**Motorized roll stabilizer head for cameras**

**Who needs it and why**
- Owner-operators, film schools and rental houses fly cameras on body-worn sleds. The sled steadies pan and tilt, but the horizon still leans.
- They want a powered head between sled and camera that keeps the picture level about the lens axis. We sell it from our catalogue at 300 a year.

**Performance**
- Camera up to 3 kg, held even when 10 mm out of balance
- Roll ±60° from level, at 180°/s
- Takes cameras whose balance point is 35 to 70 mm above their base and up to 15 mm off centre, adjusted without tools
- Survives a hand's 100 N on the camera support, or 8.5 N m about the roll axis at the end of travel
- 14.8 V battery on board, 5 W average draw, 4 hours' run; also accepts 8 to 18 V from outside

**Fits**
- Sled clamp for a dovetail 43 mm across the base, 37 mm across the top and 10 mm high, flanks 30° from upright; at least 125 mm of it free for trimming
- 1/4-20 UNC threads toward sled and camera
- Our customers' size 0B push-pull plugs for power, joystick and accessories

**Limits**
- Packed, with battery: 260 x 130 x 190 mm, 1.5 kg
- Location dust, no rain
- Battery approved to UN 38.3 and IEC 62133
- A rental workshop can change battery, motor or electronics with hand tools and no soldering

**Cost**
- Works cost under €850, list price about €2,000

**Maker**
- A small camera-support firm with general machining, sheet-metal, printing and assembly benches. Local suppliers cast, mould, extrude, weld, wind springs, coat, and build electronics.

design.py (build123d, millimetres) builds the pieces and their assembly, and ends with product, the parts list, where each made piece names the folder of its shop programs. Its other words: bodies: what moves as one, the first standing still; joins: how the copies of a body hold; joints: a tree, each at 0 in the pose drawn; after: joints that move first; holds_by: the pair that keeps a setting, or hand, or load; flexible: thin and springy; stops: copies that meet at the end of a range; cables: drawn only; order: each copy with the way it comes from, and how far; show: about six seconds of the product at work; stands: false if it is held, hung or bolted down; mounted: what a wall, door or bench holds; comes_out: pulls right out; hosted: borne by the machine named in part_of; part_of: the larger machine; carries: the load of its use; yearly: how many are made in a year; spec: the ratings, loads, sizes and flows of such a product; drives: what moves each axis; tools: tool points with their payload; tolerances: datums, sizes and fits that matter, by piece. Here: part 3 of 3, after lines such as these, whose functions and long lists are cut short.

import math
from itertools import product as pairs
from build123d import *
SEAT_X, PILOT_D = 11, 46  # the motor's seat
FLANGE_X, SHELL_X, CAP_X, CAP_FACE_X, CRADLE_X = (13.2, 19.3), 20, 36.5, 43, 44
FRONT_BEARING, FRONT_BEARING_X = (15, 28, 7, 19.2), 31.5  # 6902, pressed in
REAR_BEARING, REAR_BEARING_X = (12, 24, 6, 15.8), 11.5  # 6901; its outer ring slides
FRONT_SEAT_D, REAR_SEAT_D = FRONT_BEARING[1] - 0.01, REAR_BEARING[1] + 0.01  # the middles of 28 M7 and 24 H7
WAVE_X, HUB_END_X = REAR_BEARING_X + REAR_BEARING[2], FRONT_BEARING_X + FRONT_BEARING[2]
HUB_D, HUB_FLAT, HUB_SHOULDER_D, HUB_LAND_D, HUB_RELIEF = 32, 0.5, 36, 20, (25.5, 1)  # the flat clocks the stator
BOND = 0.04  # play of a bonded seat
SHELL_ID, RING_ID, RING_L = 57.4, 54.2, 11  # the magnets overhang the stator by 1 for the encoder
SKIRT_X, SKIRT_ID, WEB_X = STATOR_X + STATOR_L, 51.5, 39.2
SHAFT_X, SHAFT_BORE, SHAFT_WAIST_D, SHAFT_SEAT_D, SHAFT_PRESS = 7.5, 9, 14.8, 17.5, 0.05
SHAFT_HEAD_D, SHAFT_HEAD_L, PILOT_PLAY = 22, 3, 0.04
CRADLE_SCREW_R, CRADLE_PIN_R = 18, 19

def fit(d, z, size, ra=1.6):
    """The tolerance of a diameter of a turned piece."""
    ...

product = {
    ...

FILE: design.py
    "tolerances": {
        "Motor base": {"general": "ISO 2768-fK", "datums": [[0, PILOT_D / 2 - 2, 0], [(PILOT_D - PILOT_PLAY) / 2, 0, 1]],
                       "features": [fit(FRONT_SEAT_D, HUB_END_X - 2 - SEAT_X, "JS7", 0.8), fit(REAR_SEAT_D, WAVE_X - 2 - SEAT_X, "JS7", 0.8),
                                    fit(HUB_D - BOND, SKIRT_X - SEAT_X, "js8"), fit(PILOT_D - PILOT_PLAY, 1, "js8")]},
        "Hollow shaft": {"general": "ISO 2768-fK", "datums": [[SHAFT_HEAD_D / 2 - 1, 0, CRADLE_X - SHAFT_X], [FRONT_BEARING[0] / 2, 0, HUB_END_X - 2 - SHAFT_X]],
                         "features": [fit(FRONT_BEARING[0], HUB_END_X - 2 - SHAFT_X, "js6", 0.8), fit(REAR_BEARING[0], WAVE_X - 2 - SHAFT_X, "js6", 0.8),
                                      fit(SHAFT_SEAT_D + SHAFT_PRESS, CAP_FACE_X - SHAFT_X, "js6", 0.8), fit(SHAFT_HEAD_D - PILOT_PLAY, CRADLE_X + 1 - SHAFT_X, "js8")]},
        "Rotor cap": {"general": "ISO 2768-mK", "datums": [[CRADLE_SCREW_R, 0, CRADLE_X - SKIRT_X], [SHAFT_SEAT_D / 2, 0, CAP_FACE_X - SKIRT_X]],
                      "features": [fit(SHAFT_SEAT_D, CAP_FACE_X - SKIRT_X, "JS6", 0.8), fit(SHELL_ID - BOND, 1.5, "js8")]},
        "Rotor shell": {"general": "ISO 2768-fK", "features": [fit(SHELL_ID, SKIRT_X - SHELL_X, "H8")]},
        "Housing": {"general": "ISO 2768-mK", "features": [{"at": [SEAT_X + 1, PILOT_D / 2, 0], "size": "H8"}]},
        "Cross clamp": {"general": "ISO 2768-mK", "features": [{"at": [SHAFT_HEAD_L / 2, SHAFT_HEAD_D / 2, 0], "size": "H8"}]},
    },
    "spec": {"grams": 1380, "volts": 14.8, "watts": 5, "run_hours": 4, "loads": [{"joint": "roll", "newton_metres": 8.5}],
             "mates": [["Base plate-1", "1/4-20"], ["Camera screw-1", "1/4-20"]]},
}
